I'm back from a company that runs serviced flats for older tenants. They want a wheeled household humanoid robot: it loads washing machines, picks up laundry, irons and mops. An operator can take over from a distance. They'd take 50 a year, and their own technicians will look after them on site.

**Work**
- It uses appliances, handles and shelves made for people.
- Its hands must reach the floor in front of it and a shelf at 1,750 mm.
- It carries 5 kg in each hand, also at arm's length.

**The flats**
- Doors are 650 mm clear. It must turn on the spot in an 800 mm passage.
- Sills are up to 15 mm high, and floors are often freshly mopped.
- It keeps up with a person at 1.2 m/s.
- It stands no taller than 1,850 mm and weighs at most 80 kg, so that two people can lift it into a van.
- It runs 4 hours on a charge, with 48 V on board, the level their technicians are trained for.

**People around it**
- A tenant who leans on it with 50 N at shoulder height, from any side, must not push it over.
- It can be stopped by hand from behind, standing or bending down, and by the operator from afar. Stopped or without power, it must neither fold up nor drop its load.
- One person must be able to roll a dead robot out of a doorway.
- No cables on the outside. Gaps at moving joints follow ISO 13854 for fingers.

**Upkeep**
- Covers come off with hand tools while the robot stands.

**Who makes it**
- A small-series machine builder. Fifty a year won't justify steel moulds or casting tools, and there is nobody to file parts to fit at assembly.

The designer's answer:

**What the flats ask for**

The hardest demands pull against each other. The hands must go from the floor to 1,750 mm, on a base that turns within 800 mm and doesn't fall over at a 50 N push. So the weight belongs at the bottom, and the lift must be compact. The load case for shoulder, elbow and wrist is 5 kg in a level, stretched arm. For the leg it is a deep crouch with 10 kg in both hands.

**A folding leg, not a column**

With shoulders at 1,307 mm and 740 mm from shoulder to fingertip, an upright lifting column over the base would have to lower them to √(740² − 330²) = 662 mm to touch the floor 330 mm ahead. That is 645 mm of stroke, packed into 660 mm of height that also holds base and shoulders. I take one leg with ankle, knee and hip instead, in two links of 365 mm. Fully folded it puts the shoulders 665 mm high and 286 mm ahead of the ankle, so the fingertips reach the floor beyond the nose. Two legs would double the three largest drives and give the base nothing.

**Six wheels that all stay useful**

Two hub motors, 394 mm apart near the middle, turn the robot on the spot. Four castors carry the chassis. With rigid drive wheels, front castors on a 15 mm sill would lift the chassis about 7 mm at the wheels, and they would spin. So each wheel trails on its own sprung arm and bears about 125 N at rest.

The arms' axle lies 109 mm above the floor and 140 mm ahead of the wheels, so thrust presses the wheels down by 109/140 = 0.78 of itself. Starting against a sill takes an estimated 244 N:
- 244 × 0.085 / 2 = 10.4 N·m per wheel, against 8 rated and 25 peak.
- The wheels then bear 250 + 190 = 440 N, so the friction needed is about 0.55.

**Torque, joint by joint**

Strain wave gears with frameless motors give hollow, short joints. Link masses are estimates.

| Joint | Needed, N·m | Rated, N·m |
|---|---|---|
| Knee, thigh level: (25 + 10 kg) × 9.81 × 0.365, plus thigh | 134 | 150 |
| Hip, torso level, arms hanging | about 110 | 150 |
| Ankle, 80 kg with its centre 128 mm ahead | 100 | 150 |
| Shoulder: 5 × 9.81 × 0.62 = 30, plus arm 18 | 48 | 49 |
| Elbow: 16, plus forearm 4 | 20 | 25 |
| Wrist: 5.9, plus hand 0.6 | 6.5 | 7 |

The leg motor gives 1.4 × 160 = 224 N·m before gear losses, the shoulder's 0.42 × 160 = 67. Leg brakes hold 3 × 160 = 480 N·m.

**Shoulders and wrists that stay slim**

A housed size 20 gear unit is 90 mm across, as at the waist. Four of them would make heavy shoulders. There I use the bare gear set with its own turned case and a separate crossed roller bearing, at 70 mm.

At the wrist, two 40 mm actuators in a row would move the hand out by some 44 mm, and 5 kg in the palm would then need 49 × 0.164 = 8 N·m of a 7 N·m drive. So the yaw actuator rocks on trunnions at the wrist itself. The pitch actuator sits up in the forearm and pushes it through a rod between two 26 mm cranks.

**Hands with few motors**

Each finger has one self-locking linear actuator, and a crossed link curls its tip. The thumb has one drive to flex and one to swing, both self-locking. A carried load hangs in four hooked fingers: 12.3 N × 36 mm = 0.44 N·m each, of 0.8 rated. In all there are 44 axes, 34 of them driven.

**Frames and skins at fifty a year**

Highly loaded links are milled from 7075, and several double as motor housings: the shank beam holds both the ankle's and the knee's motor. The arm hangs on a 12 mm fork cheek. Where its cable groove and chamfers leave about 700 mm³ of section modulus, 45 N·m gives 64 MPa. Even doubled by a notch, that stays under the 159 MPa of 7075-T6 in fatigue. Flat frames are laser-cut: the chassis from 8 mm steel, whose weight helps down there, and the torso plates from 6061.

Most covers are sintered PA12 with walls of about 2 to 2.5 mm, which needs no tool. Visor and chest glass are printed in tinted resin. The base body is too long for one print, so it comes in five pieces, bonded into a front and a rear part and painted. Only the shallow thigh covers are vacuum-formed, in ABS over a simple tool.

To avoid fitting, plates go over dowels with 0.1 mm of play, and key slots have 0.06 mm with each flank held to ±0.015.

**Cables, power and stopping**

The harness runs through the joints' hollow shafts, from drive board to drive board. A 48 V, 20 Ah battery lies low in a steel tray. Either of two stop buttons, on the base's tail and on the back at 1,250 mm, or the operator's wireless stop trips a safety relay. It brakes the wheels at once and cuts drive power 0.2 s later, when the brakes close. A leg joint at 60°/s turns at most 12° in that time. A key frees the wheels from a small separate supply, and three hold-to-run buttons free ankle, knee and hip, while a second person holds the torso.

**Building and opening it**

Joints are built on the bench. Then come chassis with castors and swing arms, shank, ankle cheeks, thigh, pelvis, torso, arms and head. The battery slides in from the front before the nose closes. The deck lifts off magnets, the thigh covers pull off, and most other covers have screws that a driver reaches with the robot standing.

**Check against the brief**

- Household work and remote control: to be tested. Cameras, microphones and a wireless link are in the model; the operator's station isn't yet.
- Shelf at 1,750 mm: met. The raised palm's centre reaches about 1,930.
- Floor: met by geometry. Balance in that pose is to be tested. Some far-leaning poses would tip the robot, so the controller keeps the centre of mass 90 mm inside the castors; upright, it must keep it further in.
- 5 kg per hand at arm's length: to be tested. In the palm the load stays just within the ratings, on estimated masses. Hung in the fingers, some 150 mm from the wrist, it takes the wrist to about 8 N·m and the shoulder to 50, above their ratings but within their peaks. Held still, it rests on the brakes; how long the drives may move it before they overheat is to be worked out. With both loaded arms level, the torso may lean only about 30° before the hip passes its 150 N·m.
- 650 mm door: met, 502 mm wide with the arms straight down. 800 mm passage: met, it sweeps about 680.
- 15 mm sill: to be tested. A friction of 0.55 is doubtful on a wet floor, so stronger springs must shift load from the castors to the wheels; how much is to be worked out, together with the tilt under a push. Starting against the sill, the wheels themselves need √(85² − 70²) / 70 = 0.69, so the controller has them reach it rolling. The arms rise 13.5 mm, so the last 1.5 mm lifts the chassis.
- 1.2 m/s: met. 17.8 rad/s × 0.085 m = 1.5 m/s.
- Mopped floors: not shown. The base is open below, and neither battery nor hub motors have a stated splash rating; they need one.
- Height and mass: met, 1,650 mm (1,661 with the leg straight) and about 70 kg. Grips for the two who lift it must be added.
- 48 V: met. 4 hours: to be tested. 960 Wh allows 240 W on average. Fourteen open joint brakes at 6 W and two computers take about 150 W of it, so the controller keeps brakes shut on resting axes.
- 50 N push: missed in the worst pose. Upright with the arms down, the robot takes 687 N × 119 mm / 1,307 mm = 63 N sideways with the castors trailing inward, though the castors on one side already lift at about 40 N. With the centre of mass only 90 mm inside the castors, as the controller allows, 47 N are enough. Upright, it must keep 50 × 1,307 / 687 = 95 mm plus the tilt on the springs, to be worked out; that costs reach.
- Stopping: met from behind at two heights, and by wireless. Whether braking from 1.2 m/s tips it, and how far it slides in the wet, is to be worked out. Holding without power: met for leg, waist, fingers and thumbs, and for shoulder (0.5 × 160 = 80 N·m against 50) and elbow (0.5 × 100 = 50 against 22). Not shown at the wrists: their brakes must hold 8 N·m, and no figure is given. The thumb's swing has a self-locking worm, since spur gears alone would let it swing aside. Missed at the neck, which has no brake: the head may nod down. The nod needs an actuator with a brake, which is 8 mm longer; how neck and head make room for it is to be worked out.
- Rolling a dead robot away: met on a level floor, by the key. Over a 15 mm sill it takes more than 244 N, since no wheel thrust relieves the front castors, and the push must act low on the base so as not to tip the robot; to be tested. A loose ramp must come with the robot, 15 mm high, 150 mm long and 500 mm wide: on it the climb takes at most 687 × 15 / 150 = 69 N, plus rolling. A low tail grip must ease the rest; its place, clear of castors and shins, is to be worked out. The arms have no release and must be pushed against their brakes. At the palm, 0.5 × 160 / 0.62 = 129 N would tip the robot, so each arm needs hold-to-run buttons of its own, within reach of whoever holds it up; their place and wiring are to be worked out.
- No outside cables: missed at wrist and thumb, where short leads show in the openings that the joints need. Soft sleeves must cover them; how these follow the joints without being pinched is to be worked out. The rest run inside.
- ISO 13854: met where the leg enters the deck, with 25 mm ahead and behind. Missed elsewhere, as in the folds of knee and elbow, which close on a finger. There the covers must keep 25 mm apart, or the bend end sooner and cost reach; which of the two is to be worked out joint by joint.
- Covers off while standing: missed for the thigh rims and the bells over the leg's drive boards, which come off only with the thigh plates or an ankle cheek. These carry the robot, so a stand must hold it first; would that suit the technicians? Missed too for the collar and the front shoulder barrels, which head and arms hold in place. These must be split further; where their parts then get their screws is to be worked out. Met for the covers over the battery and the other boards. Met too for the pelvis shells, screwed from front and back because the thigh rims hide their sides, and for the wristbands, which are in halves because the hand would hold a closed ring.
- No steel moulds: met. No filing: met at the key slots. Four flanks at their limits take 4 × 0.015 = 0.06 mm, which the key slots' play just covers. With 0.04 mm, the shoulder's key would be 0.02 mm too wide for its slot. The dowelled plates' holes must match the pins' spacing within 0.1 mm; limits for that are still to be set.

The model that follows doesn't have the changes that are still to be worked out. Those against tipping, water, trapped fingers, a dropped load and the nodding head hold up its release.

design.py (build123d, millimetres) builds the pieces and their assembly, and ends with product, the parts list, where each made piece names the folder of its shop programs. Its other words: bodies: what moves as one, the first standing still; joins: how the copies of a body hold; joints: a tree, each at 0 in the pose drawn; stops: copies that meet at the end of a range; loops: pins that close a linkage; couples: gears, screws, belts and cables; rolls: how it runs on the floor; springs: their two ends; cables: drawn only; order: each copy with the way it comes from, and how far; show: about six seconds of the product at work; along: threaded on before the wire is fixed; yearly: how many are made in a year; spec: the ratings, loads, sizes and flows of such a product; drives: what moves each axis; tools: tool points with their payload; tolerances: datums, sizes and fits that matter, by piece. Part 1 of 6:

FILE: design.py
"""The robot faces -Y, and its left side is +X."""
import math
from bisect import bisect
from collections import defaultdict
from contextlib import contextmanager
from dataclasses import dataclass, replace
from functools import cache
from itertools import accumulate

from build123d import *


# ---------------------------------------------------------------- skeleton
ANKLE_Z = 207
SHANK = 365
THIGH = 365
LEG_LEAN = 10  # the knee stands ahead of ankle and hip
WAIST_Z = 74  # above the hip, as are the next three
SHOULDER_Z = 381
NECK_Z = 464
NOD_Z = 544
NECK_Y = 10
NOD_Y = -2
SHOULDER_X = 182
ARM_SPREAD = 9
ARM_X = 13  # the arm's line lies outside the roll axis
UPPER_ARM = 290
ELBOW_Y = -12  # the elbow lies ahead of the arm's line, so that it folds to 130 degrees
FOREARM = 210
WRIST_BEND = 22
WHEEL_X, WHEEL_Y, WHEEL_D, WHEEL_W = 197, 20, 170, 45
CASTOR_X, CASTOR_Y, CASTOR_D, CASTOR_TRAIL = 144, -236, 65, 18
REAR_CASTOR_X, REAR_CASTOR_Y, CASTOR_STEM = 130, 214, 15

# ---------------------------------------------------------------- skins
# Rows: height, half width, front, back, fullness (2 an ellipse, 6 nearly square), then side shift and slope if any.
WALL = 2
BASE_WALL = 2.5
NOSE_JOINT_Y, TAIL_JOINT_Y = -160, 106  # the black body is printed in lengths, bonded and painted over
SEAM = 0.5
BASE_ROWS = ((8, 178, -299, 255, 3.3), (30, 184, -306, 262, 3.4), (55, 188, -310, 266, 3.5), (85, 189, -312, 268, 3.5), (120, 189, -310, 264, 3.5),
             (140, 188, -303, 252, 3.5), (151, 187, -285, 240, 3.5), (160, 185, -245, 226, 3.5), (169, 181, -195, 208, 3.5), (185, 169, -156, 174, 3.5),
             (204, 150, -122, 142, 3.5), (229, 124, -86, 108, 3.4), (256, 98, -50, 68, 3.2), (267, 76, -26, 42, 3.2), (271, 45, -4, 22, 3))
FENDER_ROWS = ((26, 234, -124, 134, 5), (40, 246, -136, 144, 5.5), (72, 251, -142, 150, 6), (110, 251, -139, 144, 6), (140, 247, -125, 127, 6),
               (167, 236, -102, 104, 5.5), (191, 206, -80, 84, 5), (223, 148, -46, 58, 4), (251, 100, -14, 32, 3.5), (261, 72, -2, 20, 3))
SHANK_ROWS = ((-70, 30, -8, 8, 3), (-66, 40, -24, 24, 3.5), (-50, 47, -49, 49, 4), (-25, 50, -65, 65, 4), (0, 50, -70, 70, 4), (30, 50, -63, 71, 4),
              (55, 49, -42, 79, 3.3), (75, 48, -4, 89, 2.4), (98, 48, 14, 95, 2.2), (125, 48, 7, 96, 2.3), (170, 48, -22, 92, 2.5), (230, 48, -51, 85, 2.8),
              (290, 47, -67, 78, 4), (335, 46, -73, 75, 6), (365, 46, -75, 75, 7), (395, 46, -69, 69, 7), (420, 46, -51, 51, 7), (435, 45, -27, 27, 6), (440, 40, -8, 8, 4))
THIGH_RIM_ROWS = ((49, 60, 68, -5), (52, 63, 70, -5), (59, 68, 72, -3), (71, 72, 72, -3), (81, 74, 66, 1), (84, 73, 63, 4))  # X, radius at the hip, radius and centre at the knee
THIGH_COVER_X = 70  # the middle of the body that the outer cover is a slice of
THIGH_COVER_ROWS = ((-60, 10, -14, 14, 2.2), (-55, 17, -30, 30, 2.5), (-40, 22, -48, 48, 2.9), (0, 26, -64, 64, 3.3), (60, 29, -65, 65, 3.3), (140, 35, -66, 66, 3.3),
                    (250, 44, -68, 68, 3.2), (330, 47, -70, 70, 3.2), (365, 47, -71, 71, 3.2), (395, 46, -65, 65, 3.1), (418, 42, -48, 48, 2.8), (431, 33, -28, 28, 2.5), (437, 12, -10, 10, 2))
PELVIS_ROWS = ((-75, 35, -8, 8, 4), (-70, 39, -27, 27, 6), (-55, 41, -49, 49, 7), (-30, 42, -64, 64, 7), (0, 43, -69, 69, 7), (40, 44, -66, 66, 7), (80, 46, -61, 61, 6))
TORSO_ROWS = ((70, 82, -63, 62, 2.6), (84, 81, -62, 61, 2.6), (95, 75, -61, 60, 2.6), (109, 69, -60, 58, 2.6), (136, 65, -59, 56, 2.6), (164, 66, -61, 56, 2.6),
              (192, 71, -64, 58, 2.6), (220, 79, -68, 60, 2.7), (247, 90, -73, 63, 2.7), (275, 102, -78, 66, 2.8), (303, 115, -80, 68, 2.9), (339, 128, -79, 68, 3),
              (360, 131, -77, 67, 3), (381, 132, -74, 65, 3), (400, 132, -68, 62, 3), (412, 131, -61, 58, 2.8), (423, 127, -53, 55, 2.6), (431, 114, -46, 53, 2.4),
              (439, 86, -40, 52, 2.2), (450, 59, -33, 50, 2.1), (468, 45, -28, 48, 2), (490, 39, -26, 47, 2), (511, 37, -26, 46, 2), (526, 37, -26, 46, 2))
HEAD_ROWS = ((-27, 33, -84, 30, 2.3, 0, 0.2), (-12, 42, -86, 48, 2.3, 0, 0.2), (7, 52, -87, 66, 2.3, 0, 0.2), (19, 60, -88, 77, 2.3, 0, 0.2), (27, 69, -95, 83, 2.4, 0, 0.2),
             (46, 75, -97, 93, 2.4, 0, 0.18), (74, 77, -98, 99, 2.4, 0, 0.15), (108, 78, -99, 100, 2.4, 0, 0.12), (120, 78, -95, 98, 2.4, 0, 0.1), (130, 76, -87, 95, 2.3, 0, 0.08),
             (143, 71, -80, 88, 2.3, 0, 0.05), (160, 59, -64, 73, 2.2, 0, 0.02), (173, 37, -38, 49, 2.1), (179, 14, -10, 22, 2), (180, 5, 0, 12, 2))
SHOULDER_ROWS = ((-72, 36, -45, 44, 2.6, 13), (-56, 37, -54, 51, 3.1, 12), (-42, 38, -57, 57, 3.6, 10), (-20, 39, -57, 64, 4.1, 6), (0, 38, -57, 65, 4.2, 3),
                 (15, 35, -57, 65, 4, 2), (27, 27, -55, 63, 3.3, 2), (34, 17, -49, 56, 2.8, 2), (37, 7, -37, 42, 2.5, 2))
UPPER_ARM_ROWS = ((-326, 26, -19, -5, 4), (-322, 30, -29, 5, 5), (-310, 34, -42, 18, 6), (-290, 37, -48, 24, 6), (-272, 41, -43, 27, 5), (-256, 42, -33, 30, 4), (-243, 36, -28, 32, 3.2),
                  (-225, 33, -31, 34, 2.8), (-184, 33, -38, 38, 2.6), (-140, 35, -43, 43, 2.6), (-105, 36, -45, 45, 2.6), (-64, 36, -45, 45, 2.6))
FOREARM_ROWS = ((-233, 31, -7, 7, 3), (-228, 37, -18, 18, 3.2), (-212, 41, -32, 35, 3.2), (-190, 41, -37, 42, 3), (-135, 39, -37, 43, 2.9), (-95, 38, -35, 37, 2.8), (-72, 38, -35, 34, 2.7),
                (-48, 44, -36, 33, 3.3), (-25, 48, -45, 30, 4.4), (0, 48, -50, 26, 5), (15, 48, -47, 23, 4.8), (27, 46, -39, 15, 4), (35, 41, -27, 3, 3.4), (38, 33, -18, -6, 3))
PALM_ROWS = ((-160, 18, -43, 43, 5, -9), (-136, 21, -44, 44, 5, -7), (-100, 25, -44, 44, 4.6, -3), (-80, 27, -42, 42, 3.8, -1), (-61, 29, -37, 37, 3), (-48, 29, -35, 35, 2.8), (-37, 27, -32, 32, 2.6))
FINGER_ROWS = ((-44, 3, -7, 7, 3), (-41, 6, -8, 8, 3.5), (-35, 8, -8, 8, 3.5), (-15, 9, -9, 9, 3.5), (0, 11, -9, 9, 4), (7, 9, -9, 9, 4), (11, 4, -8, 8, 3))
FINGERTIP_ROWS = ((-42, 2, -3, 3, 2.2), (-39, 5, -6, 6, 2.4), (-30, 6, -7, 7, 2.6), (-15, 8, -8, 8, 3), (2, 8, -8, 8, 3.5))
THUMB_ROWS = ((-45, 4, -11, 12, 3), (-42, 7, -12, 13, 4), (-35, 10, -12, 13, 4, 0.5), (-23, 12, -13, 13, 4, 1.5), (0, 12, -13, 13, 4, 1.5), (7, 9.5, -13, 13, 4, 2), (10.5, 4, -11, 12, 3, 1))
THUMB_TIP_ROWS = ((-44, 2, -4, 4, 2.2), (-40, 5, -8, 8, 2.4), (-30, 8, -10, 10, 2.6), (-15, 9, -11, 12, 3), (2, 9, -12, 13, 3.5))
DECK_SLANT = 40  # the deck's outline is drawn square to a line that climbs forward at this angle
DECK_OUTLINE = ((0, 215), (48, 205), (56, 160), (67, 118), (88, 86), (115, 44), (138, -6), (145, -55), (137, -86), (112, -111), (85, -126), (45, -134), (0, -136))
SHIELD_OUTLINE = ((0, 356), (26, 362), (48, 375), (67, 385), (89, 386), (108, 382), (115, 369), (110, 345), (95, 307), (81, 277), (67, 241), (56, 202), (50, 163), (48, 135),
                  (50, 111), (58, 103), (74, 103), (96, 100), (112, 82), (90, 56), (0, 50))
VISOR_OUTLINE = ((-110, 96), (-18, 110, 3), (-42, 82, 40), (-50, 25, 20), (-110, 7))
COLLAR_SEAM = ((-90, 400), (-12, 422, 30), (12, 422, 15), (30, 408, 20), (90, 398))
SHANK_SEAM = ((0, -90), (0, 61, 8), (58, 100, 40), (0, 320, 200), (0, 460))
PANEL_ROWS = ((82, 46, -66, -34, 8), (150, 45, -62, -30, 8), (220, 44, -54, -22, 8), (260, 43, -43, -12, 8), (281, 42, -26, 0, 8))
FOREARM_VENT = ((-21, -15, -9), -166, 4.5)  # the three holes above the wrist: places and size
WRIST_CAP_D, WRIST_CAP_X = 26, 42  # the round cap on each cheek of the wrist
WRISTBAND_HOLE, DRUM_HOLES = (17, -48), (21.5, (40, 140, 205, 335))  # either side of the wristband's screw; radius and angles round the wrist's drum
STYLE_STEP = 0.6  # the side panel of a wheel cover and the visor's sensor field lie this much deeper
FENDER_PANEL = ((237, 0), (237, 125, 160), (212, 215), (270, 215), (270, 0))
VISOR_FIELD = ((0, 92), (30, 92), (52, 90), (61, 83), (61, 68), (53, 60), (28, 52), (0, 46))
RIM_HOLE_X = 55  # in the thigh rim's inner chamfer, level with knee and hip
KNUCKLE_HOLE = (-4, -139)  # in the edge of the hand

# ---------------------------------------------------------------- frames
CHASSIS_Z, CHASSIS_T, CHASSIS_X, CHASSIS_BACK = 86, 8, 172, 230
FLOOR_Z = CHASSIS_Z + CHASSIS_T
SKIRT_Z, FENDER_Z, ARCH_Z = 20, 30, 68
TRAY_X, TRAY_Z, TRAY_T, TRAY_BEND, TRAY_LIP, TRAY_FRONT, TRAY_LENGTH = 98, 21, 3, 4, 128, -170, 280
BATTERY = (188, 270, 58)
# The chassis stands unsprung on its four castors, so these are its tipping lines. The drive wheels trail on sprung arms and follow the floor over a 15 mm sill.
# Each arm swings by itself on one fixed axle. It lies above the floor, so that forward thrust presses the wheels down and lightens the front castors.
PIVOT_Y, PIVOT_Z, PIVOT_D, PIVOT_BOSS, PIVOT_PIN = -120, 109, 14, 24, 5
BUSH_WALL, BUSH_L, BUSH_FLANGE, BUSH_END_PLAY = 1, 10, 22, 0.1
SWING_X, SWING_T, SWING_BELLY, SWING_TOP = 152, 20, 102, 122
SPRING_Y, SPRING_D, SPRING_WIRE, SPRING_COILS, SPRING_FREE, SPRING_FITTED = -50, 22, 3.2, 4.5, 41, 36  # 36 N/mm: each wheel bears 125 N at rest
POST_D, POST_GUIDE, BUMP_GAP = 8, 15, 7.5  # the arm rises this far to the shoulder of the spring's post
DROOP_Y, DROOP_D, DROOP_T = -36, 10, 3  # and sinks onto a rubber pad
DECK_FEET, NOSE_FEET, FOOT_D = ((82, -205), (72, -140)), ((157, -204),), 16
DECK_RIB_X, DECK_RIB_T, DECK_RIB = 77, 3, ((-280, 136), (-203, 145), (-138, 168))  # a rib runs through the deck's feet on each side; its lower edge
BEAM_X = 17  # half the thickness of shank beam and pelvis block
SPAR_X, SPAR_T, SPAR_R = 61, 12, 46
BRACE_Y, BRACE_Z, BRACE_T, BRACE_H = -31, 178, 12, 80
THIGH_FACE_X = THIGH_RIM_ROWS[-1][0]
THIGH_COVER_WALL, COVER_RING_T, GLUE_LINE = 2.2, 1, 0.1
COVER_EDGE_X = THIGH_FACE_X + COVER_RING_T - THIGH_COVER_X
MAGNET_D, MAGNET_T = 8, 3
SHANK_PRINT_TILT = 42  # the shank's halves lie across the printer's corner
PELVIS_TOP, PELVIS_SHELL_TOP, TORSO_BOTTOM, BAND_Z, COLLAR_TOP = 60, 74, 76, 103, 520
FLAT, FLAT_HALF = 36, 22  # the mounting flats of the size 20 housings
TORSO_PLATE_T = 6
WAIST_RIM = 9  # the flange of the waist housing
FAN_Z, VENT_PITCH = 255, 6
BACK_STOP = (0, 70, 322)  # the second stop button, 1250 above the floor
EAR_T = 2.5  # mounting ears of the boxed units
PITCH_X = 122  # output face of the shoulder pitch drive
ROLL_Y = -38  # output face of the shoulder roll drive
FORK_T = 12  # the cheek that the arm hangs on
TWIST_Z = -54
TWIST_SEAM_Z = -68
LINK_X = 9  # half the thickness of the upper arm link
TWIST_KEY = 4  # depth of its slots in the twist housing
ELBOW_X, ELBOW_FOOT_Y = 38, 18
ROLL_Z = -50  # output face of the forearm twist drive, below the elbow
CUFF_SEAM_Z = -72
RAIL_X, RAIL_T, RAIL_W = 29, 5, 22
CRANK_Z, CRANK_R = -146, 26
SADDLE_WALL, SADDLE_RING, SADDLE_LUG = 2.5, 14, (-12, 20.5)  # the lugs lie ahead of the crank's axis, above and below it
ROD_T, ROD_EYE = 3, 8
ROD_PIN_D, ROD_PIN_SHANK, ROD_PIN_SEAT = 6, 5, 5  # the shank is pressed this deep into a reamed hole
TRUNNION_X = RAIL_X - 1  # the shoulders that the wrist's bearings stop on
CRADLE_X = 24
CABLE_BUSHES = (9, 3), (9, 5), (13, 3)  # hole and wall
SERVO_D, SERVO_L, SERVO_PILOT = 40, 40, 12  # the bought actuators of the neck
WRIST_L = 48  # those of the wrist are longer by their brake
SERVO_SOCKET = 8.5  # from an actuator's foot
YAW_Y = -26  # output face of the wrist yaw actuator
HAND_Z = -45  # hand flange: bolt circle and recess of ISO 9409-1-31.5-4-M5; countersunk screws locate it in place of pilot and dowel
PALM_X, PALM_T = -18, 4
SHELF_Z, SHELF_T = 44, 3
EYE_X, EYE_Z, DEPTH_EYE_Z = 36, 78, 57
MICROPHONE_Z, MICROPHONE_Y, MICROPHONE_XS = 398, -58, (-60, -20, 20, 60)
DECK_EYE = (108, -245, 163)
SONAR = (110, -284, 129)
BUMPER_EYE = (0, -274, 46)
STOP_BUTTON, POWER_BUTTON, CHARGE_SOCKET = (0, 192, 188), (58, 196, 180), (-58, 196, 180)
RELEASE_Y, RELEASE_Z, RELEASE_SLANT, RELEASE_XS = 144, 206, 32, (-56, -16, 20, 56)  # the brake release's key and three buttons
NOTCH_X, NOTCH_Z, NOTCH_RISE, NOTCH_BACK = 53, 211, 24, 98  # its lips stay 25 from the shank (ISO 13854) over the ankle's whole range
WIPER_Z, WIPER_T, WIPER_X, WIPER_TIP, WIPER_ROOT = 200, 2, 56, 58, 116

# ---------------------------------------------------------------- hand
KNUCKLE_X, KNUCKLE_Z = -6, -162
FINGERS = {"index": (30, 26), "middle": (10, 26), "ring": (-10, 34), "little": (-30, 36)}  # distance toward the thumb, and flexion
PHALANX = 36
LINK_PIN = 4  # the crossed link's pins lie this far from their joints, both ways
CRANK_PIN = (6.3, 5.2)
ACTUATOR_PIN = (17, 74)
THUMB_X, THUMB_Y, THUMB_Z, THUMB_REACH, THUMB_FLEX = -13, 22, -79, 23, 18
THUMB_SERVO_Z = -93
THUMB_LID_Y = 9.9
PAD_X, PAD_Z, PAD_T = -4.5, -27, 2
TANG, TANG_Z = 5, -25  # the square tang of a fingertip's core
THUMB_SERVO_X, THUMB_SERVO_Y, THUMB_SERVO_END = (-7.5, 11.5), (-8, 4), -23.5  # the flexion servo's case, from its axis
LUG_Y, LUG_T, LUG_HALF, LUG_END = 4.6, 3, 6.5, 28  # the clevis's driven cheek
FAR_LUG_Y, FAR_LUG_T, LUG_WEB, LUG_TANG = -8.3, 2, (12, 15), 6  # its other cheek, its web, and the tang in the knuckle
DRIVE_PINS = (-4.2, 4.2)  # key the flexion servo's flange to the clevis
SOCKET_PLAY = 0.3  # round what is bonded into a printed socket


# ---------------------------------------------------------------- joint drives
@dataclass(frozen=True)
class Motor:
    """A frameless motor and what sits on its shaft. Depths count back from the housing's front face."""
    name: str
    stator_d: float
    stack: float
    winding: float
    gap_d: float
    rotor_bore: float
    length: float
    bearing: str
    tube_d: float
    hub: float
    flat: float
    brake: float
    brake_d: float
    post_r: float
    lead_r: float
    board_d: float
    phase_d: float
    plug_angle: float
    inner_plug: float
    outer_plug: float

    stack_front = property(lambda m: 3 + m.winding)
    stack_back = property(lambda m: m.stack_front + m.stack)
    room = property(lambda m: m.stack_back + m.winding + 1)
    journal_d = property(lambda m: BEARINGS[m.bearing][0])
    end_d = property(lambda m: m.journal_d - 1)
    flat_x = property(lambda m: m.end_d / 2 - m.flat)
    groove_d = property(lambda m: CIRCLIPS[m.end_d][0])
    groove_w = property(lambda m: CIRCLIPS[m.end_d][1] + CLIP_PLAY)
    groove_z = property(lambda m: WAVE_Z + m.hub - CLIP_EDGE - m.groove_w)
    disc_d = property(lambda m: min(m.brake_d - 5, 2 * m.lead_r - 6))
    encoder = property(lambda m: m.length + m.brake + 0.5)
    board = property(lambda m: m.length + m.brake + 7)
    standoff = property(lambda m: m.brake + 4)
    plug_z = property(lambda m: BOARD_T + 2.5)
    socket_r = property(lambda m: max(m.lead_r, m.post_r - 1))
    brake_plug_r = property(lambda m: m.post_r - 1)
    board_bore = property(lambda m: max(m.tube_d, 10))
    output_ring_r = property(lambda m: 0.75 * m.board_bore + 0.5)
    motor_ring_r = property(lambda m: m.post_r - 4)
    brake_angle = property(lambda m: m.plug_angle + 120)


@dataclass(frozen=True)
class Drive:
    """A strain wave reducer with its motor. The output face lies on z = 0 and looks up. Rated and peak stay within the gear's limits for average and repeated peak torque."""
    name: str
    motor: Motor
    size: int
    ratio: int
    d: float
    length: float
    bearing_w: float
    case_screws: tuple  # name, grip, bolt circle, count, and the first one's angle if any
    output_d: float
    output_screws: tuple
    pilot_d: float
    dowel_d: float
    rated: float
    peak: float
    long_cup: bool = False
    bare: bool = False

    pitch_r = property(lambda d: d.size * 1.27)
    bearing_back = property(lambda d: -d.bearing_w - (5 if d.bare else 1))
    cup_end = property(lambda d: (2 if d.bare else 2.5) - d.length)
    tube = property(lambda d: f"{'Shoulder' if d.long_cup else d.motor.name} cable tube")


BEARINGS = {"6805": (25, 37, 7), "6802": (15, 24, 5), "6801": (12, 21, 5), "6800": (10, 19, 5)}
SEATS = {name: round(outside + 0.01, 2) for name, (_, outside, _) in BEARINGS.items()}  # G6: the outer rings slide in
LEG_MOTOR = Motor("Leg", stator_d=85, stack=13, winding=5.5, gap_d=63, rotor_bore=51, length=34, bearing="6805", tube_d=18, hub=14, flat=1, brake=11, brake_d=66, post_r=37, lead_r=37,
                  board_d=82, phase_d=2, plug_angle=310, inner_plug=16, outer_plug=30)
ARM_MOTOR = Motor("Arm", stator_d=50, stack=14, winding=4, gap_d=35, rotor_bore=26, length=31, bearing="6802", tube_d=10, hub=8, flat=0.5, brake=12, brake_d=48, post_r=22, lead_r=21,
                  board_d=52, phase_d=1.4, plug_angle=210, inner_plug=7.5, outer_plug=15.5)
WRIST_MOTOR = Motor("Forearm", stator_d=40, stack=8, winding=4, gap_d=25.5, rotor_bore=17, length=25, bearing="6801", tube_d=8, hub=8, flat=0.4, brake=8, brake_d=28, post_r=22, lead_r=16,
                    board_d=52, phase_d=1, plug_angle=210, inner_plug=7.5, outer_plug=15.5)
LEG_DRIVE = Drive("Leg", LEG_MOTOR, size=32, ratio=160, d=112, length=44, bearing_w=22, case_screws=("ISO4762 M5x40", 31, 100, 8), output_d=84, output_screws=("ISO4762 M6x16", 6, 66, 8), pilot_d=SEATS["6805"], dowel_d=6, rated=150, peak=260)
WAIST_DRIVE = Drive("Waist", ARM_MOTOR, size=20, ratio=160, d=90, length=38, bearing_w=12, case_screws=("ISO4762 M4x35", 28, 81, 8), output_d=68, output_screws=("ISO4762 M5x16", 8, 52, 8), pilot_d=20, dowel_d=5, rated=50, peak=100,
                    long_cup=True)
SHOULDER_DRIVE = Drive("Shoulder", ARM_MOTOR, size=20, ratio=160, d=70, length=38, bearing_w=9, case_screws=("ISO4762 M3x40", 33, 62, 12, 15), output_d=52, output_screws=("ISO4762 M4x12", 6, 38, 6), pilot_d=20, dowel_d=4, rated=49, peak=92,
                       long_cup=True, bare=True)
ELBOW_DRIVE = Drive("Elbow", ARM_MOTOR, size=17, ratio=100, d=64, length=27, bearing_w=12, case_screws=("ISO4762 M3x25", 19, 57, 6), output_d=46, output_screws=("ISO4762 M3x8", 3, 35, 6), pilot_d=18, dowel_d=3, rated=25, peak=37)
FOREARM_DRIVE = Drive("Forearm", WRIST_MOTOR, size=14, ratio=100, d=53, length=24, bearing_w=10, case_screws=("ISO4762 M2.5x20", 15, 47, 6), output_d=36, output_screws=("ISO4762 M3x8", 3, 27, 4), pilot_d=16, dowel_d=3, rated=7.5, peak=19)
SEALS = {25: (32, 4), 15: (21, 3), 12: (18, 3)}  # outside and width of the thin lip seal for each shaft
WAVE_Z = 4.5  # the shoulder that the wave generator sits on
CIRCLIPS = {24: (22.9, 1.2, 4.4, 3), 14: (13.4, 1, 3.5, 2.1), 11: (10.5, 1, 3.3, 1.8)}  # DIN 471: groove, thickness, lug and back for each shaft
CLIP_PLAY, CLIP_EDGE = 0.1, 2  # the groove is this much wider than the ring, and this far from the shaft's end
# The shoulder has no room for a housed unit. It takes a bare size 20 gear set, a case of its own, and a crossed roller bearing that both screw to.
SPLINE_W, CUP_BOSS_D, CUP_BOSS_T, CUP_BORE, CUP_PCD = 7.5, 32, 4.3, 16, 24
SHIM_T = 0.2
SPLINE_SPIGOT, CASE_SPIGOT = 54, 57
PILOT_H = 2
LEAD_IN = 0.4
PRESS = 0.04  # interference of a bush
SLIP, CENTRING = 0.02, 0.01  # play of a pin, and of the spigots that centre a reducer on its motor
KEY_PLAY, ROLL_KEY_PLAY = 0.06, 0.06  # of a prong or rail in its key slot, and of the roll housing in the shoulder socket's
KEY_FLANK = 0.015  # the limit on each flank of these
DOWEL_PLAY = 0.1  # of a plate that goes over a pair of dowels
ROD_PIN_STEPS = ROD_PIN_SHANK + PRESS / 2, ROD_PIN_D - SLIP, ROD_T + 0.2  # shank and journal as ground, and the height of the head
WAVE_WASHER = 0.7  # fitted height
BOND = 0.05  # play of a bonded seat
TIGHT_2, TIGHT_3 = 1.95, 2.95  # reamed holes that grip 2 and 3 mm pins in nylon
RUNNING_3 = 3.05  # and one that turns on its pin
PRINTED_3 = 3.35  # the same, left as printed
BOARD_T = 1.6
BOARD_HOLE = 2.7
BOARD_NOTCH = 7
RELEASE_PLUG = (12, 60)  # radius and angle of the brake release's plug on a leg board; it faces the hole
STANDOFFS = {7: 4, 12: 8, 15: 8, 16: 8}  # length and stud
POWER_BOARD, HUB_BOARD = (56, 110), (56, 76)  # in the base and in the torso
POWER_BOARD_HOLES, HUB_BOARD_HOLES = ([(a * (width / 2 - 5), b * (length / 2 - 5)) for a in (-1, 1) for b in (-1, 1)] for width, length in (POWER_BOARD, HUB_BOARD))
# A lying plug has the place and the direction of its mouth, an upright one only its place.
POWER_PLUGS = {"in": (0, -55, 270), "trunk": (0, 55, 90), "left wheel": (-20, -20), "right wheel": (20, -20), "resistor": (-20, 28), "left wheel bus": (-22, -33), "right wheel bus": (22, -33),
               "trunk signals": (0, 39), "computer": (20, 18), "stop": (20, 10), "logic": (20, -1)}
HUB_PLUGS = {"in": (0, -38, 270), "left arm": (28, 12, 0), "waist": (28, -10, 0), "right arm": (-28, 12, 180), "neck": (-28, -10, 180), "left arm bus": (22, 24), "waist bus": (22, -23),
             "right arm bus": (-22, 24), "trunk signals": (-8, -24), "computer": (0, 33), "stop": (0, 25), "logic": (9, -22.5)}
LYING_PLUGS = "left arm", "right arm", "waist"  # XT30, with their mouths at the board's edge
HAND_BOARD, HAND_BOARD_HOLES = (42, 27), ((-7, 0), (7, 0))
HAND_BUS_PLUG, THUMB_PLUG, FINGER_PLUGS = (0, 13), 21, [(u, -13.5) for u in (-16, -6, 6, 16)]


# ---------------------------------------------------------------- sculpted bodies
def eased(rows, count):
    """Rows at even steps, on curves through the given rows that never overshoot."""
    rows = [(*row, 0, 0)[:7] for row in rows]
    steps = [math.hypot(b[0] - a[0], max(abs(v - u) for u, v in zip(a[1:4], b[1:4]))) ** 0.7 for a, b in zip(rows, rows[1:])]
    rates = [[(v - u) / h for u, v in zip(a, b)] for a, b, h in zip(rows, rows[1:], steps)]
    slopes = [rates[0], *([2 * p * q / (p + q) if p * q > 0 else 0 for p, q in zip(a, b)] for a, b in zip(rates, rates[1:])), rates[-1]]
    run = [0, *accumulate(steps)]
    for i in range(count):
        s = run[-1] * i / (count - 1)
        k = min(bisect(run, s), len(steps)) - 1
        t, h = (s - run[k]) / steps[k], steps[k]
        yield [(1 + 2 * t) * (1 - t) ** 2 * a + t * (1 - t) ** 2 * h * p + t * t * (3 - 2 * t) * b + t * t * (t - 1) * h * q for a, b, p, q in zip(rows[k], rows[k + 1], slopes[k], slopes[k + 1])]


def girth(z, half, front, back, fullness, shift, slope, count=32):
    """Points round one row."""
    points = []
    for k in range(count):
        c, s = math.cos(2 * math.pi * (k + 5) / count), math.sin(2 * math.pi * (k + 5) / count)
        reach = (abs(c) ** fullness + abs(s) ** fullness) ** (-1 / fullness)
        y = (front + back) / 2 + (back - front) / 2 * s * reach
        points.append(Vector(shift + half * c * reach, y, z + slope * y))
    return points


@cache
def skin(rows, inset=0):
    """The smooth solid through the rows; with an inset, the room inside a wall of that thickness."""
    fine = list(eased(rows, min(2 * len(rows), 34)))
    net, wires = [girth(*row) for row in fine], []
    for i, ring in enumerate(net):
        below, above = net[max(i - 1, 0)], net[min(i + 1, len(net) - 1)]
        points = [p - (ring[(j + 1) % len(ring)] - ring[j - 1]).cross(above[j] - below[j]).normalized() * inset for j, p in enumerate(ring)]
        if i in (0, len(net) - 1):
            slope = fine[i][6]
            level = sum(p.Z - slope * p.Y for p in points) / len(points)
            points = [Vector(p.X, p.Y, level + slope * p.Y) for p in points]
        wires.append(Wire([Edge.make_spline(points, periodic=True, parameters=list(range(len(points) + 1)))]))
    return Solid.make_loft(wires)


def belt_line(a, ra, b, rb):
    """The outline drawn tight round two circles."""
    a, b = Vector(*a), Vector(*b)
    way = (b - a).normalized()
    turn = math.degrees(math.acos((ra - rb) / (b - a).length))
    left, right = way.rotate(Axis.Z, turn), way.rotate(Axis.Z, -turn)
    return Wire([Edge.make_three_point_arc(a + left * ra, a - way * ra, a + right * ra), Edge.make_line(a + right * ra, b + right * rb),
                 Edge.make_three_point_arc(b + right * rb, b + way * rb, b + left * rb), Edge.make_line(b + left * rb, a + left * ra)])


# ---------------------------------------------------------------- sketches and features
UP, DOWN = Location(), Rot(180, 0, 0)
LEFT, FRONT = Plane.YZ.location, Plane.XZ.location
RIGHT, BACK = Rot(0, 0, 180) * LEFT, Rot(0, 0, 180) * FRONT
BOTH = (1, -1)
CUT, KEEP = Mode.SUBTRACT, Mode.INTERSECT
FAR = 600


def sideways(side):
    return LEFT if side > 0 else RIGHT


def lengthways(side):
    return BACK if side > 0 else FRONT


def turned(side):
    """Half a turn about Z for the right side."""
    return Rot(0, 0, 90 - 90 * side)


def spot(place, x=0, y=0, z=0):
    return (place * Pos(x, y, z)).position


def heading(place, x=0, y=0, z=1):
    return spot(place, x, y, z) - place.position


def facing(plane, wire):
    face = Face(wire)
    return plane * (face if face.normal_at().Z > 0 else -face)


def profile(plane, *corners):
    """A polygon on the plane; a corner (u, v, r) is rounded."""
    points, ends, edges = [Vector(*corner[:2]) for corner in corners], [], []
    for k, corner in enumerate(corners):
        here = points[k]
        back, ahead = (points[k - 1] - here).normalized(), (points[(k + 1) % len(points)] - here).normalized()
        radius, half = corner[2] if len(corner) > 2 else 0, math.radians(back.get_angle(ahead)) / 2
        ends.append((here + back * radius / math.tan(half), here + ahead * radius / math.tan(half)))
        if radius:
            edges.append(Edge.make_three_point_arc(ends[k][0], here + (back + ahead).normalized() * radius * (1 / math.sin(half) - 1), ends[k][1]))
    edges += [Edge.make_line(ends[k - 1][1], ends[k][0]) for k in range(len(ends)) if (ends[k - 1][1] - ends[k][0]).length > 1e-6]
    return facing(plane, Wire.combine(edges)[0])


def symmetric(*corners):
    """The corners of one half, and their mirror images."""
    return [*corners, *((-u, *rest) for u, *rest in reversed(corners) if u)]


def flowing(plane, half, grow=0):
    """A symmetric face with a smooth outline through the points of one half, given clockwise."""
    points = [Vector(*p) for p in symmetric(*half)]
    points = [p + (points[(k + 1) % len(points)] - points[k - 1]).normalized().rotate(Axis.Z, 90) * grow for k, p in enumerate(points)]
    return facing(plane, Wire([Edge.make_spline(points, periodic=True)]))


def window(plane, u, v, width, height, radius):
    return profile(plane, *((u + a * width / 2, v + b * height / 2, radius) for a, b in ((1, 1), (-1, 1), (-1, -1), (1, -1))))


def prism(face, depth):
    return Solid.extrude(face, face.normal_at() * depth)


def block(x=(-FAR, FAR), y=(-FAR, FAR), z=(-FAR, FAR)):
    return Solid.make_box(x[1] - x[0], y[1] - y[0], z[1] - z[0], Plane((x[0], y[0], z[0])))


def rod(d, z0, z1, place=UP):
    return Solid.make_cylinder(d / 2, z1 - z0, Plane(place * Pos(0, 0, z0)))


def round_body(*corners, place=UP):
    """A body of revolution from its (radius, z) corners."""
    return place * Solid.revolve(profile(Plane.XZ, *corners), 360, Axis.Z)


def bore(d, depth, place):
    """A seat with a lead-in, going down from the face at place."""
    return round_body((0, 0), (d / 2 + LEAD_IN, 0), (d / 2, -LEAD_IN), (d / 2, -depth), (0, -depth), place=place)


def turned_piece(*corners):
    with BuildPart() as piece:
        revolve(profile(Plane.XZ, *corners), Axis.Z)
    return piece.part


def ring(inner_d, outer_d, z0, z1):
    return turned_piece((inner_d / 2, z0), (outer_d / 2, z0), (outer_d / 2, z1), (inner_d / 2, z1))


def cut_from(shell, keep, *remove, place=UP):
    """One piece of a shell: the main solid that lies in keep, less the rest."""
    with BuildPart() as piece:
        add(shell)
        add(keep, mode=KEEP)
        for tool in remove:
            add(tool, mode=CUT)
        add(place * piece.solids().sort_by(SortBy.VOLUME)[-1], mode=Mode.REPLACE)
    return piece.part


def other_hand(part, plane=Plane.YZ):
    with BuildPart() as piece:
        mirror(part, about=plane)
    return piece.part


# ---------------------------------------------------------------- screws and their holes
PITCH = {2: 0.4, 2.5: 0.45, 3: 0.5, 4: 0.7, 5: 0.8, 6: 1, 8: 1.25, 10: 1.5}
CLEARANCE = {2: 2.4, 2.2: 2.6, 2.5: 2.9, 2.9: 3.4, 3: 3.4, 3.9: 4.5, 4: 4.5, 5: 5.5, 6: 6.6}
HEAD_D = {2: 3.8, 2.2: 4.2, 2.5: 4.5, 2.9: 5.5, 3: 5.5, 3.9: 7.4, 4: 7, 5: 8.5, 6: 10}
KEY_AF = {2: 1.5, 2.5: 2, 3: 2.5, 4: 3, 5: 4, 6: 5}


@dataclass(frozen=True)
class Screws:
    """Screws of one size. Each seat is the face that a head bears on, and grip is the thickness clamped."""
    name: str
    grip: float
    seats: list

    kind = property(lambda s: s.name.split()[0])
    d = property(lambda s: float(s.name.split()[1].lstrip("M").split("x")[0]))
    length = property(lambda s: float(s.name.split("x")[1]))

    def placed(self, place):
        return replace(self, seats=[place * seat for seat in self.seats])

    def seen_from(self, place):
        return self.placed(place.inverse())


def screws(name, grip, mouths):
    """Screws given by the mouths of the threads that they go into."""
    return Screws(name, grip, [mouth * Pos(0, 0, grip) for mouth in mouths])


def clearance_holes(*sets, sunk=0):
    """Holes through the clamped piece: countersunk, or counterbored by sunk."""
    tools = []
    for s in sets:
        r, head = CLEARANCE[s.d] / 2, 1.12 * s.d if s.kind == "ISO10642" else HEAD_D[s.d] / 2 + 0.3
        top = [(r, r - head), (head + 0.5, 0.5)] if s.kind == "ISO10642" else [(r, 0), (head, 0), (head, sunk)] if sunk else [(r, 0)]
        tools += [round_body((0, -s.grip), (r, -s.grip), *top, (0, top[-1][1]), place=seat) for seat in s.seats]
    add(tools, mode=CUT)


def tapped_holes(*sets, through=0):
    """Threads that end 2 pitches past the screw's tip with the tap drill beyond, or that run through."""
    tools = []
    for s in sets:
        p, r = PITCH[s.d], s.d / 2
        end = -s.length - 2 * p
        floor = [(r, -s.grip - through)] if through else [(r, end), (r - p / 2, end), (r - p / 2, end - 2 * p)]
        tools += [round_body((0, -s.grip), (r, -s.grip), *floor, (0, floor[-1][1]), place=seat) for seat in s.seats]
    add(tools, mode=CUT)


def pilot_holes(*sets):
    """Holes in plastic for screws that form their own thread."""
    add([rod(round(0.8 * s.d, 1), -s.length - 1, -s.grip, seat) for s in sets for seat in s.seats], mode=CUT)


def posts(s, reach):
    """Hollow posts from a cover's wall to the frame: the screws go in from outside."""
    return [rod(HEAD_D[s.d] + 3.5, -s.grip, reach, seat) for seat in s.seats]


def bosses(s, reach):
    """Bosses from a cover's wall to the frame: the screws go in from behind."""
    return [rod(round(2.7 * s.d), -s.grip - reach, -s.grip, seat) for seat in s.seats]


def threads(*sets):
    return [{"male": False, "d": s.d, "pitch": PITCH[s.d], "from": spot(seat, z=-s.grip), "to": spot(seat, z=-s.length - 2 * PITCH[s.d])} for s in sets for seat in s.seats]


@dataclass(frozen=True)
class Dowels:
    """Pins to ISO 2338, m6, pressed to a depth into reamed holes below their mouths. They slip into the piece that lies on them."""
    d: int
    length: int
    depth: int
    mouths: list

    def placed(self, place):
        return replace(self, mouths=[place * mouth for mouth in self.mouths])


def dowel_holes(*sets):
    add([rod(s.d, -s.depth - 1, 0, mouth) for s in sets for mouth in s.mouths], mode=CUT)


def slip_holes(thickness, *sets):
    add([rod(s.d + DOWEL_PLAY, 0, thickness, mouth) for s in sets for mouth in s.mouths], mode=CUT)


def bolt_circle(pcd, count, start=0, z=0):
    return [Rot(0, 0, start + 360 * k / count) * Pos(pcd / 2, 0, z) for k in range(count)]


def case_screws(drive):
    name, grip, *pattern = drive.case_screws
    return screws(name, grip, bolt_circle(*pattern, z=-drive.length))


def output_screws(drive):
    name, grip, pcd, count = drive.output_screws
    return screws(name, grip, bolt_circle(pcd, count, 90 + 180 / count))


def studs(mouths, grip=0, length=4):
    """The threaded ends of standoffs."""
    return screws(f"STUD M2.5x{length}", grip, mouths)


def board_studs(motor):
    ear = motor.board - motor.length - motor.standoff
    return studs([at * DOWN for at in bolt_circle(2 * motor.post_r, 3, 90, -motor.length)], ear, STANDOFFS[motor.standoff])


def on_flats(drive, across, depths, sides=BOTH):
    """Places on the mounting flats of a drive's housing, at these depths behind its front face."""
    return [Pos(s * FLAT, y, -drive.length - z) * sideways(s) for s in sides for y in (-across, across) for z in depths]


def unit_screws(place, size):
    """Two screws through the ears of a boxed unit."""
    return screws("ISO4762 M3x6", EAR_T, [place * Pos(0, s * (size[1] / 2 + 5), 0) for s in BOTH])


# ---------------------------------------------------------------- where the units sit, and what fastens them
LEG_OUTPUT = Pos(SPAR_X, 0, 0) * LEFT
AT_KNEE, AT_HIP = Pos(0, 0, SHANK), Pos(0, 0, THIGH)
BELLS = {name: Pos(-BEAM_X, 0, 0) * RIGHT * Rot(0, 0, turn) for name, turn in (("ankle", 40), ("knee", 170), ("hip", 40))}
BELL_WINDOW = Pos(0, 45.5, 20) * BACK
KNEE_CASE = AT_KNEE * LEG_OUTPUT * Rot(0, 0, -130)
WAIST_OUTPUT = Pos(0, 0, WAIST_Z) * DOWN * Rot(0, 0, -90)
PITCH_CASES = {s: Pos(s * PITCH_X, 0, SHOULDER_Z) * sideways(s) for s in BOTH}
PITCH_OUTPUT = Pos(PITCH_X - SHOULDER_X, 0, 0) * LEFT
ROLL_OUTPUT = Pos(0, ROLL_Y, 0) * FRONT
TWIST_OUTPUT = Pos(0, 0, TWIST_Z)
ELBOW_OUTPUT = Pos(ELBOW_X, ELBOW_Y, 0) * LEFT
AT_ELBOW, AT_WRIST = Pos(0, 0, -UPPER_ARM), Pos(0, 0, -FOREARM)
FOREARM_OUTPUT = Pos(0, 0, ROLL_Z) * Rot(0, 0, 90)
CRANK_OUTPUT = Pos(WRIST_L - RAIL_X, 0, CRANK_Z) * LEFT
CRANK_CASE = CRANK_OUTPUT * Rot(0, 0, 90)
YAW_OUTPUT = Pos(0, YAW_Y, 0) * FRONT
NECK_OUTPUT = Pos(0, NECK_Y, NECK_Z)
AT_NOD = Pos(0, NOD_Y - NECK_Y, NOD_Z - NECK_Z)
NOD_OUTPUT = Pos(SERVO_L / 2, 0, 0) * LEFT
THUMB_PIVOT = Plane((-THUMB_REACH, 0, 0), x_dir=(0, 0, 1), z_dir=(1, 0, 0)).location
THUMB_SERVOS = {s: Pos(THUMB_X, -s * THUMB_Y, THUMB_SERVO_Z) * turned(s) for s in BOTH}
THUMB_LEAD = Pos(4, 0, 0) * Rot(0, 40, 0)
TORSO_Y = FLAT + TORSO_PLATE_T
BASE_UNITS = {"Motion computer": (Pos(0, -205, FLOOR_Z), (120, 90, 40)), "Converter": (Pos(-104, 14, FLOOR_Z), (56, 110, 32)), "Inertial sensor": (Pos(0, -88, FLOOR_Z) * Rot(0, 0, 90), (30, 30, 14)),
              "Contactor": (Pos(70, 122, FLOOR_Z), (44, 44, 48)), "Safety relay": (Pos(-60, 116, FLOOR_Z), (46, 66, 40)), "Fuse holder": (Pos(8, 122, FLOOR_Z), (28, 56, 24)),
              "Brake resistor": (Pos(-147, 112, FLOOR_Z), (30, 66, 24)), "Charge diode": (Pos(-44, 198, FLOOR_Z), (20, 24, 14)), "Release supply": (Pos(72, 194, FLOOR_Z), (50, 46, 26))}
BASE_UNITS["Contactor 2"] = (Pos(146, 100, FLOOR_Z), BASE_UNITS["Contactor"][1])
AT_THERMOSTAT = BASE_UNITS["Brake resistor"][0] * Pos(0, -23, BASE_UNITS["Brake resistor"][1][2])
AT_RELEASE_KEY, *AT_RELEASE_BUTTONS = (Pos(x, RELEASE_Y, RELEASE_Z) * Rot(-RELEASE_SLANT, 0, 0) for x in RELEASE_XS)
SWING_ARMS = {s: Pos(s * (SWING_X + SWING_T / 2), 0, 0) for s in BOTH}
# The fan draws room air through a duct in the back shell and blows it through the back plate onto the computer's fins; it leaves by the slots under the shoulders.
CHEST_UNITS = {"Vision computer": (Pos(0, -FLAT, FAN_Z) * BACK, (84, 100, 44))}
BACK_UNITS = {"Fan": (Pos(0, TORSO_Y, FAN_Z) * BACK, (50, 50, 12)), "Speaker": (Pos(0, TORSO_Y, 376) * BACK, (44, 32, 14))}
TORSO_UNITS = CHEST_UNITS | BACK_UNITS
AT_BACK_STOP = Pos(*BACK_STOP) * BACK
BASE_BOARD, TORSO_BOARD, PALM_BOARD = Pos(114, 0, FLOOR_Z) * turned(-1), Pos(0, -TORSO_Y, 272) * FRONT, Pos(-12, 0, -68) * LEFT

CHEEK_SCREWS = screws("ISO10642 M6x20", CHASSIS_T, [Pos(SPAR_X + SPAR_T / 2, y, FLOOR_Z) * DOWN for y in (-62, -38, 38, 62)])  # flush over the battery
CHEEK_DOWELS = Dowels(6, 16, 9, [Pos(SPAR_X + SPAR_T / 2, y, FLOOR_Z) * DOWN for y in (-50, 50)])
PIVOT_BLOCK_X = SWING_X - BUSH_END_PLAY - BUSH_WALL - SWING_T / 2
AXLE_GROOVE_X, AXLE_GROOVE_D, AXLE_GROOVE_W = SWING_X + SWING_T + BUSH_WALL + BUSH_END_PLAY, CIRCLIPS[PIVOT_D][0], CIRCLIPS[PIVOT_D][1] + CLIP_PLAY  # for circlips DIN 471
PIVOT_BLOCK_SCREWS = {s: screws("ISO4762 M6x20", CHASSIS_T, [Pos(s * PIVOT_BLOCK_X, PIVOT_Y + y, FLOOR_Z) * DOWN for y in (-14, 14)]) for s in BOTH}
POST_SCREW = screws("ISO4762 M5x16", CHASSIS_T, [Pos(0, SPRING_Y, FLOOR_Z) * DOWN])
WHEEL_SCREWS = screws("ISO4762 M5x30", SWING_T, [at * DOWN for at in bolt_circle(28, 4, 45)])
TRAY_SCREWS = screws("ISO4762 M5x10", TRAY_T, [Pos(s * (TRAY_LIP - 10), y, CHASSIS_Z) * DOWN for s in BOTH for y in (-150, 90)])
BATTERY_SCREWS = screws("ISO7380 M4x10", TRAY_T, [Pos(BATTERY[0] / 2, y, z) * LEFT for y in (-120, -65) for z in (18, 42)])
AT_BATTERY = Pos(TRAY_X - TRAY_T - BATTERY[0] / 2, TRAY_FRONT + TRAY_LENGTH / 2, TRAY_Z + TRAY_T)  # it slides out forward, between the castors
NOSE_SCREWS = screws("ISO4762 M3x8", 3, [Pos(s * CHASSIS_X, y, CHASSIS_Z + CHASSIS_T / 2) * sideways(s) for s in BOTH for y in (-166, -128)])
TAIL_SCREWS = screws("ISO4762 M3x8", 3, [Pos(s * 30, CHASSIS_BACK, CHASSIS_Z + CHASSIS_T / 2) * BACK for s in BOTH])
TAIL_TOP_SCREWS = screws("ISO4762 M4x10", 3, [Pos(s * 114, 122, FLOOR_Z) for s in BOTH])
FENDER_SCREWS = {s: screws("ISO4762 M3x8", 3, [Pos(s * CHASSIS_X, y, CHASSIS_Z + CHASSIS_T / 2) * sideways(s) for y in (-102, 114)]) for s in BOTH}
CAMERA_SCREWS = screws("ISO4762 M3x8", 3, [Pos(s * 22.5, 0, 0) * DOWN for s in BOTH])
BELL_SCREWS = screws("ISO4762 M4x12", 4, bolt_circle(100, 4, 45))
SHIN_SCREWS, CALF_SCREWS = (screws("ISO4762 M3x8", 3, [Pos(s * BEAM_X, y, z) * sideways(s) for s in BOTH for y, z in spots]) for spots in (((-16, 280),), ((62, 120), (38, 280))))

INSTEP_SCREW = screws("ISO4762 M3x8", 3, [Rot(66, 0, 0) * Pos(0, 0, LEG_DRIVE.d / 2)])
HEEL_SCREWS = screws("ISO4762 M3x8", 3, [Rot(turn, 0, 0) * Pos(0, 0, LEG_DRIVE.d / 2) for turn in (155, 205)])
BRACE_SCREWS = {s: screws("ISO4762 M5x16", 6, [Pos(s * SPAR_X, BRACE_Y, BRACE_Z + z) * sideways(s) for z in (-28, 28)]) for s in BOTH}
KNEE_RIM_SCREWS, HIP_RIM_SCREWS = (screws("TAPPING 2.9x13", 4, [Pos(SPAR_X, y, z) * LEFT for y, z in spots]) for spots in (((22, 75), (-22, 120)), ((22, 240), (-22, 290))))
PANEL_SCREWS = screws("TAPPING 2.9x13", 4, [Pos(s * 22, BRACE_Y - BRACE_T / 2, BRACE_Z + s * 20) * BACK for s in BOTH])
FLANGE_SCREWS = screws("ISO4762 M5x16", 5, [Pos(x, y, PELVIS_TOP) for x in (-9, 9) for y in (-50, 50)])
PELVIS_SCREWS = screws("ISO4762 M3x8", 3, [Pos(s * 10, -LEG_DRIVE.d / 2, 38) * FRONT for s in BOTH])  # the thigh rims hide the sides
PITCH_SCREWS, ROLL_SCREWS = (screws("ISO4762 M4x12", TORSO_PLATE_T, on_flats(SHOULDER_DRIVE, 15, depths, sides)) for depths, sides in (((5, 18), BOTH), ((5, 14), [-1])))
WAIST_SCREWS = screws("ISO4762 M4x12", TORSO_PLATE_T, on_flats(WAIST_DRIVE, 10, (16, 26)))
PITCH_DOWELS, WAIST_DOWELS = Dowels(4, 10, 5, on_flats(SHOULDER_DRIVE, 17, [26])), Dowels(4, 10, 5, on_flats(WAIST_DRIVE, 17, [21]))
NECK_DECK_SCREWS = {s: screws("ISO4762 M4x12", TORSO_PLATE_T, [Pos(x, s * FLAT, NECK_Z - SERVO_L - 5) * lengthways(s) for x in (-22, 22)]) for s in BOTH}
TORSO_HOUSINGS = [(WAIST_OUTPUT, WAIST_SCREWS, WAIST_DOWELS), *((at, PITCH_SCREWS, PITCH_DOWELS) for at in PITCH_CASES.values())]
TORSO_PLATE_SCREWS = {s: replace(PITCH_SCREWS, seats=[seat for at, fixing, _ in TORSO_HOUSINGS for seat in fixing.placed(at).seats if seat.position.Y * s > 0]) for s in BOTH}
TORSO_DOWELS = [pins.placed(at) for at, _, pins in TORSO_HOUSINGS]
SHIELD_SCREWS, CHEST_SCREWS = (screws("TAPPING 2.9x13", TORSO_PLATE_T, [Pos(s * x, -TORSO_Y, z) * BACK for s in BOTH for x, z in spots]) for spots in (((20, 172), (48, 325)), ((27, 401),)))
BACK_SCREWS, COLLAR_SCREWS = (screws("ISO4762 M3x6", 2.5, [Pos(s * x, TORSO_Y, z) * BACK for s in BOTH for x, z in spots]) for spots in (((16, 150), (50, 345)), ((8, 418),)))
SOCKET_SCREWS = screws("ISO10642 M4x12", 4.6, [Rot(0, 0, turn) * Pos(25, 0, 6.5) * LEFT for turn in (30, 150, 210, 330)])
CUP_SCREWS = screws("ISO4762 M3x10", CUP_BOSS_T + SHIM_T, [at * DOWN for at in bolt_circle(CUP_PCD, 8, 22.5, -SHOULDER_DRIVE.bearing_w)])
BARREL_SCREWS = screws("ISO4762 M3x6", 2, [Rot(0, 0, turn) * Pos(30, 0, 19) * LEFT for turn in (-26, 26)])
CAP_SCREWS = {s: screws("ISO4762 M3x6", 2, [Pos(ARM_X + 23, s * y, TWIST_Z + 7) * LEFT for y in (8, 20)]) for s in BOTH}
CAP_FRONT_SCREW = screws("ISO4762 M3x6", 2, [Pos(ARM_X + 11, ROLL_Y - FORK_T, TWIST_Z + 4) * FRONT])
LINK_SCREWS = screws("ISO7380 M4x12", 6, [Pos(x, s * ELBOW_DRIVE.d / 2, -ELBOW_DRIVE.length - z) * lengthways(s) for s in BOTH for x in (-4.5, 4.5) for z in (7, 24)])
SLEEVE_SCREWS = screws("TAPPING 2.9x32", 25, [Pos(LINK_X, y, z) * RIGHT for y, z in ((-33, -127), (-26, -168), (-19, -226))])
CUFF_SCREWS = {s: screws("ISO4762 M3x8", 3, [Pos(x, s * ELBOW_FOOT_Y, ROLL_Z + 4) * lengthways(s) for x in (-22, 22)]) for s in BOTH}
RAIL_SCREWS = screws("ISO10642 M3x10", RAIL_T, [Pos(RAIL_X, y, ROLL_Z - FOREARM_DRIVE.length - z) * LEFT for y in (-5.5, 5.5) for z in (6, 17)])
SADDLE_SCREWS = screws("ISO10642 M3x10", RAIL_T, [Pos(RAIL_X, SADDLE_LUG[0], CRANK_Z + s * SADDLE_LUG[1]) * LEFT for s in BOTH])
FOREARM_SCREWS = {s: screws("ISO4762 M3x6", 2, [Pos(x, s * 27, ROLL_Z - FOREARM_DRIVE.length - 11) * lengthways(s) for x in (-7, 7)]) for s in BOTH}
RAIL_COVER_SCREWS = {end: screws("ISO4762 M3x6", 2, [Pos(s * (RAIL_X + RAIL_T), end * 7, -180) * sideways(s) for s in BOTH]) for end in BOTH}
SERVO_FOOT_SCREWS, WRIST_FOOT_SCREWS = (screws("ISO10642 M3x10", 5, [at * DOWN for at in bolt_circle(32, 4, 45, -length)]) for length in (SERVO_L, WRIST_L))
NECK_FOOT_SCREWS, CRADLE_SCREWS = (replace(s, name="ISO4762 M3x10") for s in (SERVO_FOOT_SCREWS, WRIST_FOOT_SCREWS))
CRANK_SCREWS = screws("ISO10642 M3x10", CRADLE_X + RAIL_X - WRIST_L, bolt_circle(22, 4, 45))
SERVO_OUTPUT_SCREWS = screws("ISO4762 M3x8", 3, bolt_circle(22, 4, 45))
NECK_SCREWS = screws("ISO4762 M3x10", 5, bolt_circle(22, 4, 45))
HOOD_SCREWS = screws("ISO4762 M3x8", 3, [Pos(-SERVO_L / 2 - 5, y, 62) * RIGHT for y in (-9, 3)])
HAND_SCREWS = screws("ISO10642 M5x12", 6, bolt_circle(31.5, 4, 45, HAND_Z))
WRISTBAND_SCREWS = screws("ISO4762 M3x6", 2, [Pos(0, s * 27, HAND_Z - 4.5) * lengthways(s) for s in BOTH])
FINGER_SCREWS = screws("ISO4762 M2x6", 2, [Pos(PALM_X - KNUCKLE_X, 0, z) * RIGHT for z in (22, 43)])
PALM_SCREWS = screws("TAPPING 2.2x13", PALM_T + 3, [Pos(PALM_X, y, z) * RIGHT for y, z in ((-20, -138), (20, -138), (0, -116))])
THUMB_SERVO_SCREWS = screws("ISO4762 M2x12", 8, [Pos(-5, y, -9) * LEFT for y in (6, 17)])
THUMB_LID_SCREW = screws("ISO4762 M2x6", 2, [Pos(7.5, THUMB_SERVO_Y[1], -12) * BACK])
THUMB_SCREWS = screws("ISO4762 M2x6", 2, [Pos(x, THUMB_SERVO_Y[0], -19) * FRONT for x in (-3, 6)])
SHELF_SCREWS = screws("ISO4762 M3x8", SHELF_T, [Pos(SERVO_L / 2 + 4, y, SHELF_Z) for y in (-18, 18)])
AT_HEAD_CAMERA = Pos(0, -68, SHELF_Z + SHELF_T)
CHIN_SCREWS = screws("TAPPING 2.9x13", SHELF_T, [Pos(s * 48, -16, SHELF_Z) for s in BOTH])
CROWN_SCREWS = screws("TAPPING 2.9x13", SHELF_T, [Pos(x, y, SHELF_Z + SHELF_T) * DOWN for x, y in ((-50, 38), (50, 38), (0, 70))])
NAPE_SCREWS = screws("ISO4762 M3x6", 3, [Pos(s * 44, 54, SHELF_Z) * DOWN for s in BOTH])


def only(s, k):
    return replace(s, seats=[s.seats[k]])


def flipped(place, side=-1):
    """The place on the robot's right that answers to one on its left."""
    p, o = place.position, place.orientation
    return Location((side * p.X, p.Y, p.Z), (o.X, side * o.Y, side * o.Z))


def on_side(s, side):
    return replace(s, seats=[flipped(seat, side) for seat in s.seats])


def thumb_servo_screws(side):
    left = THUMB_SERVO_SCREWS.placed(THUMB_SERVOS[1])
    return on_side(left, side).placed(turned(side))
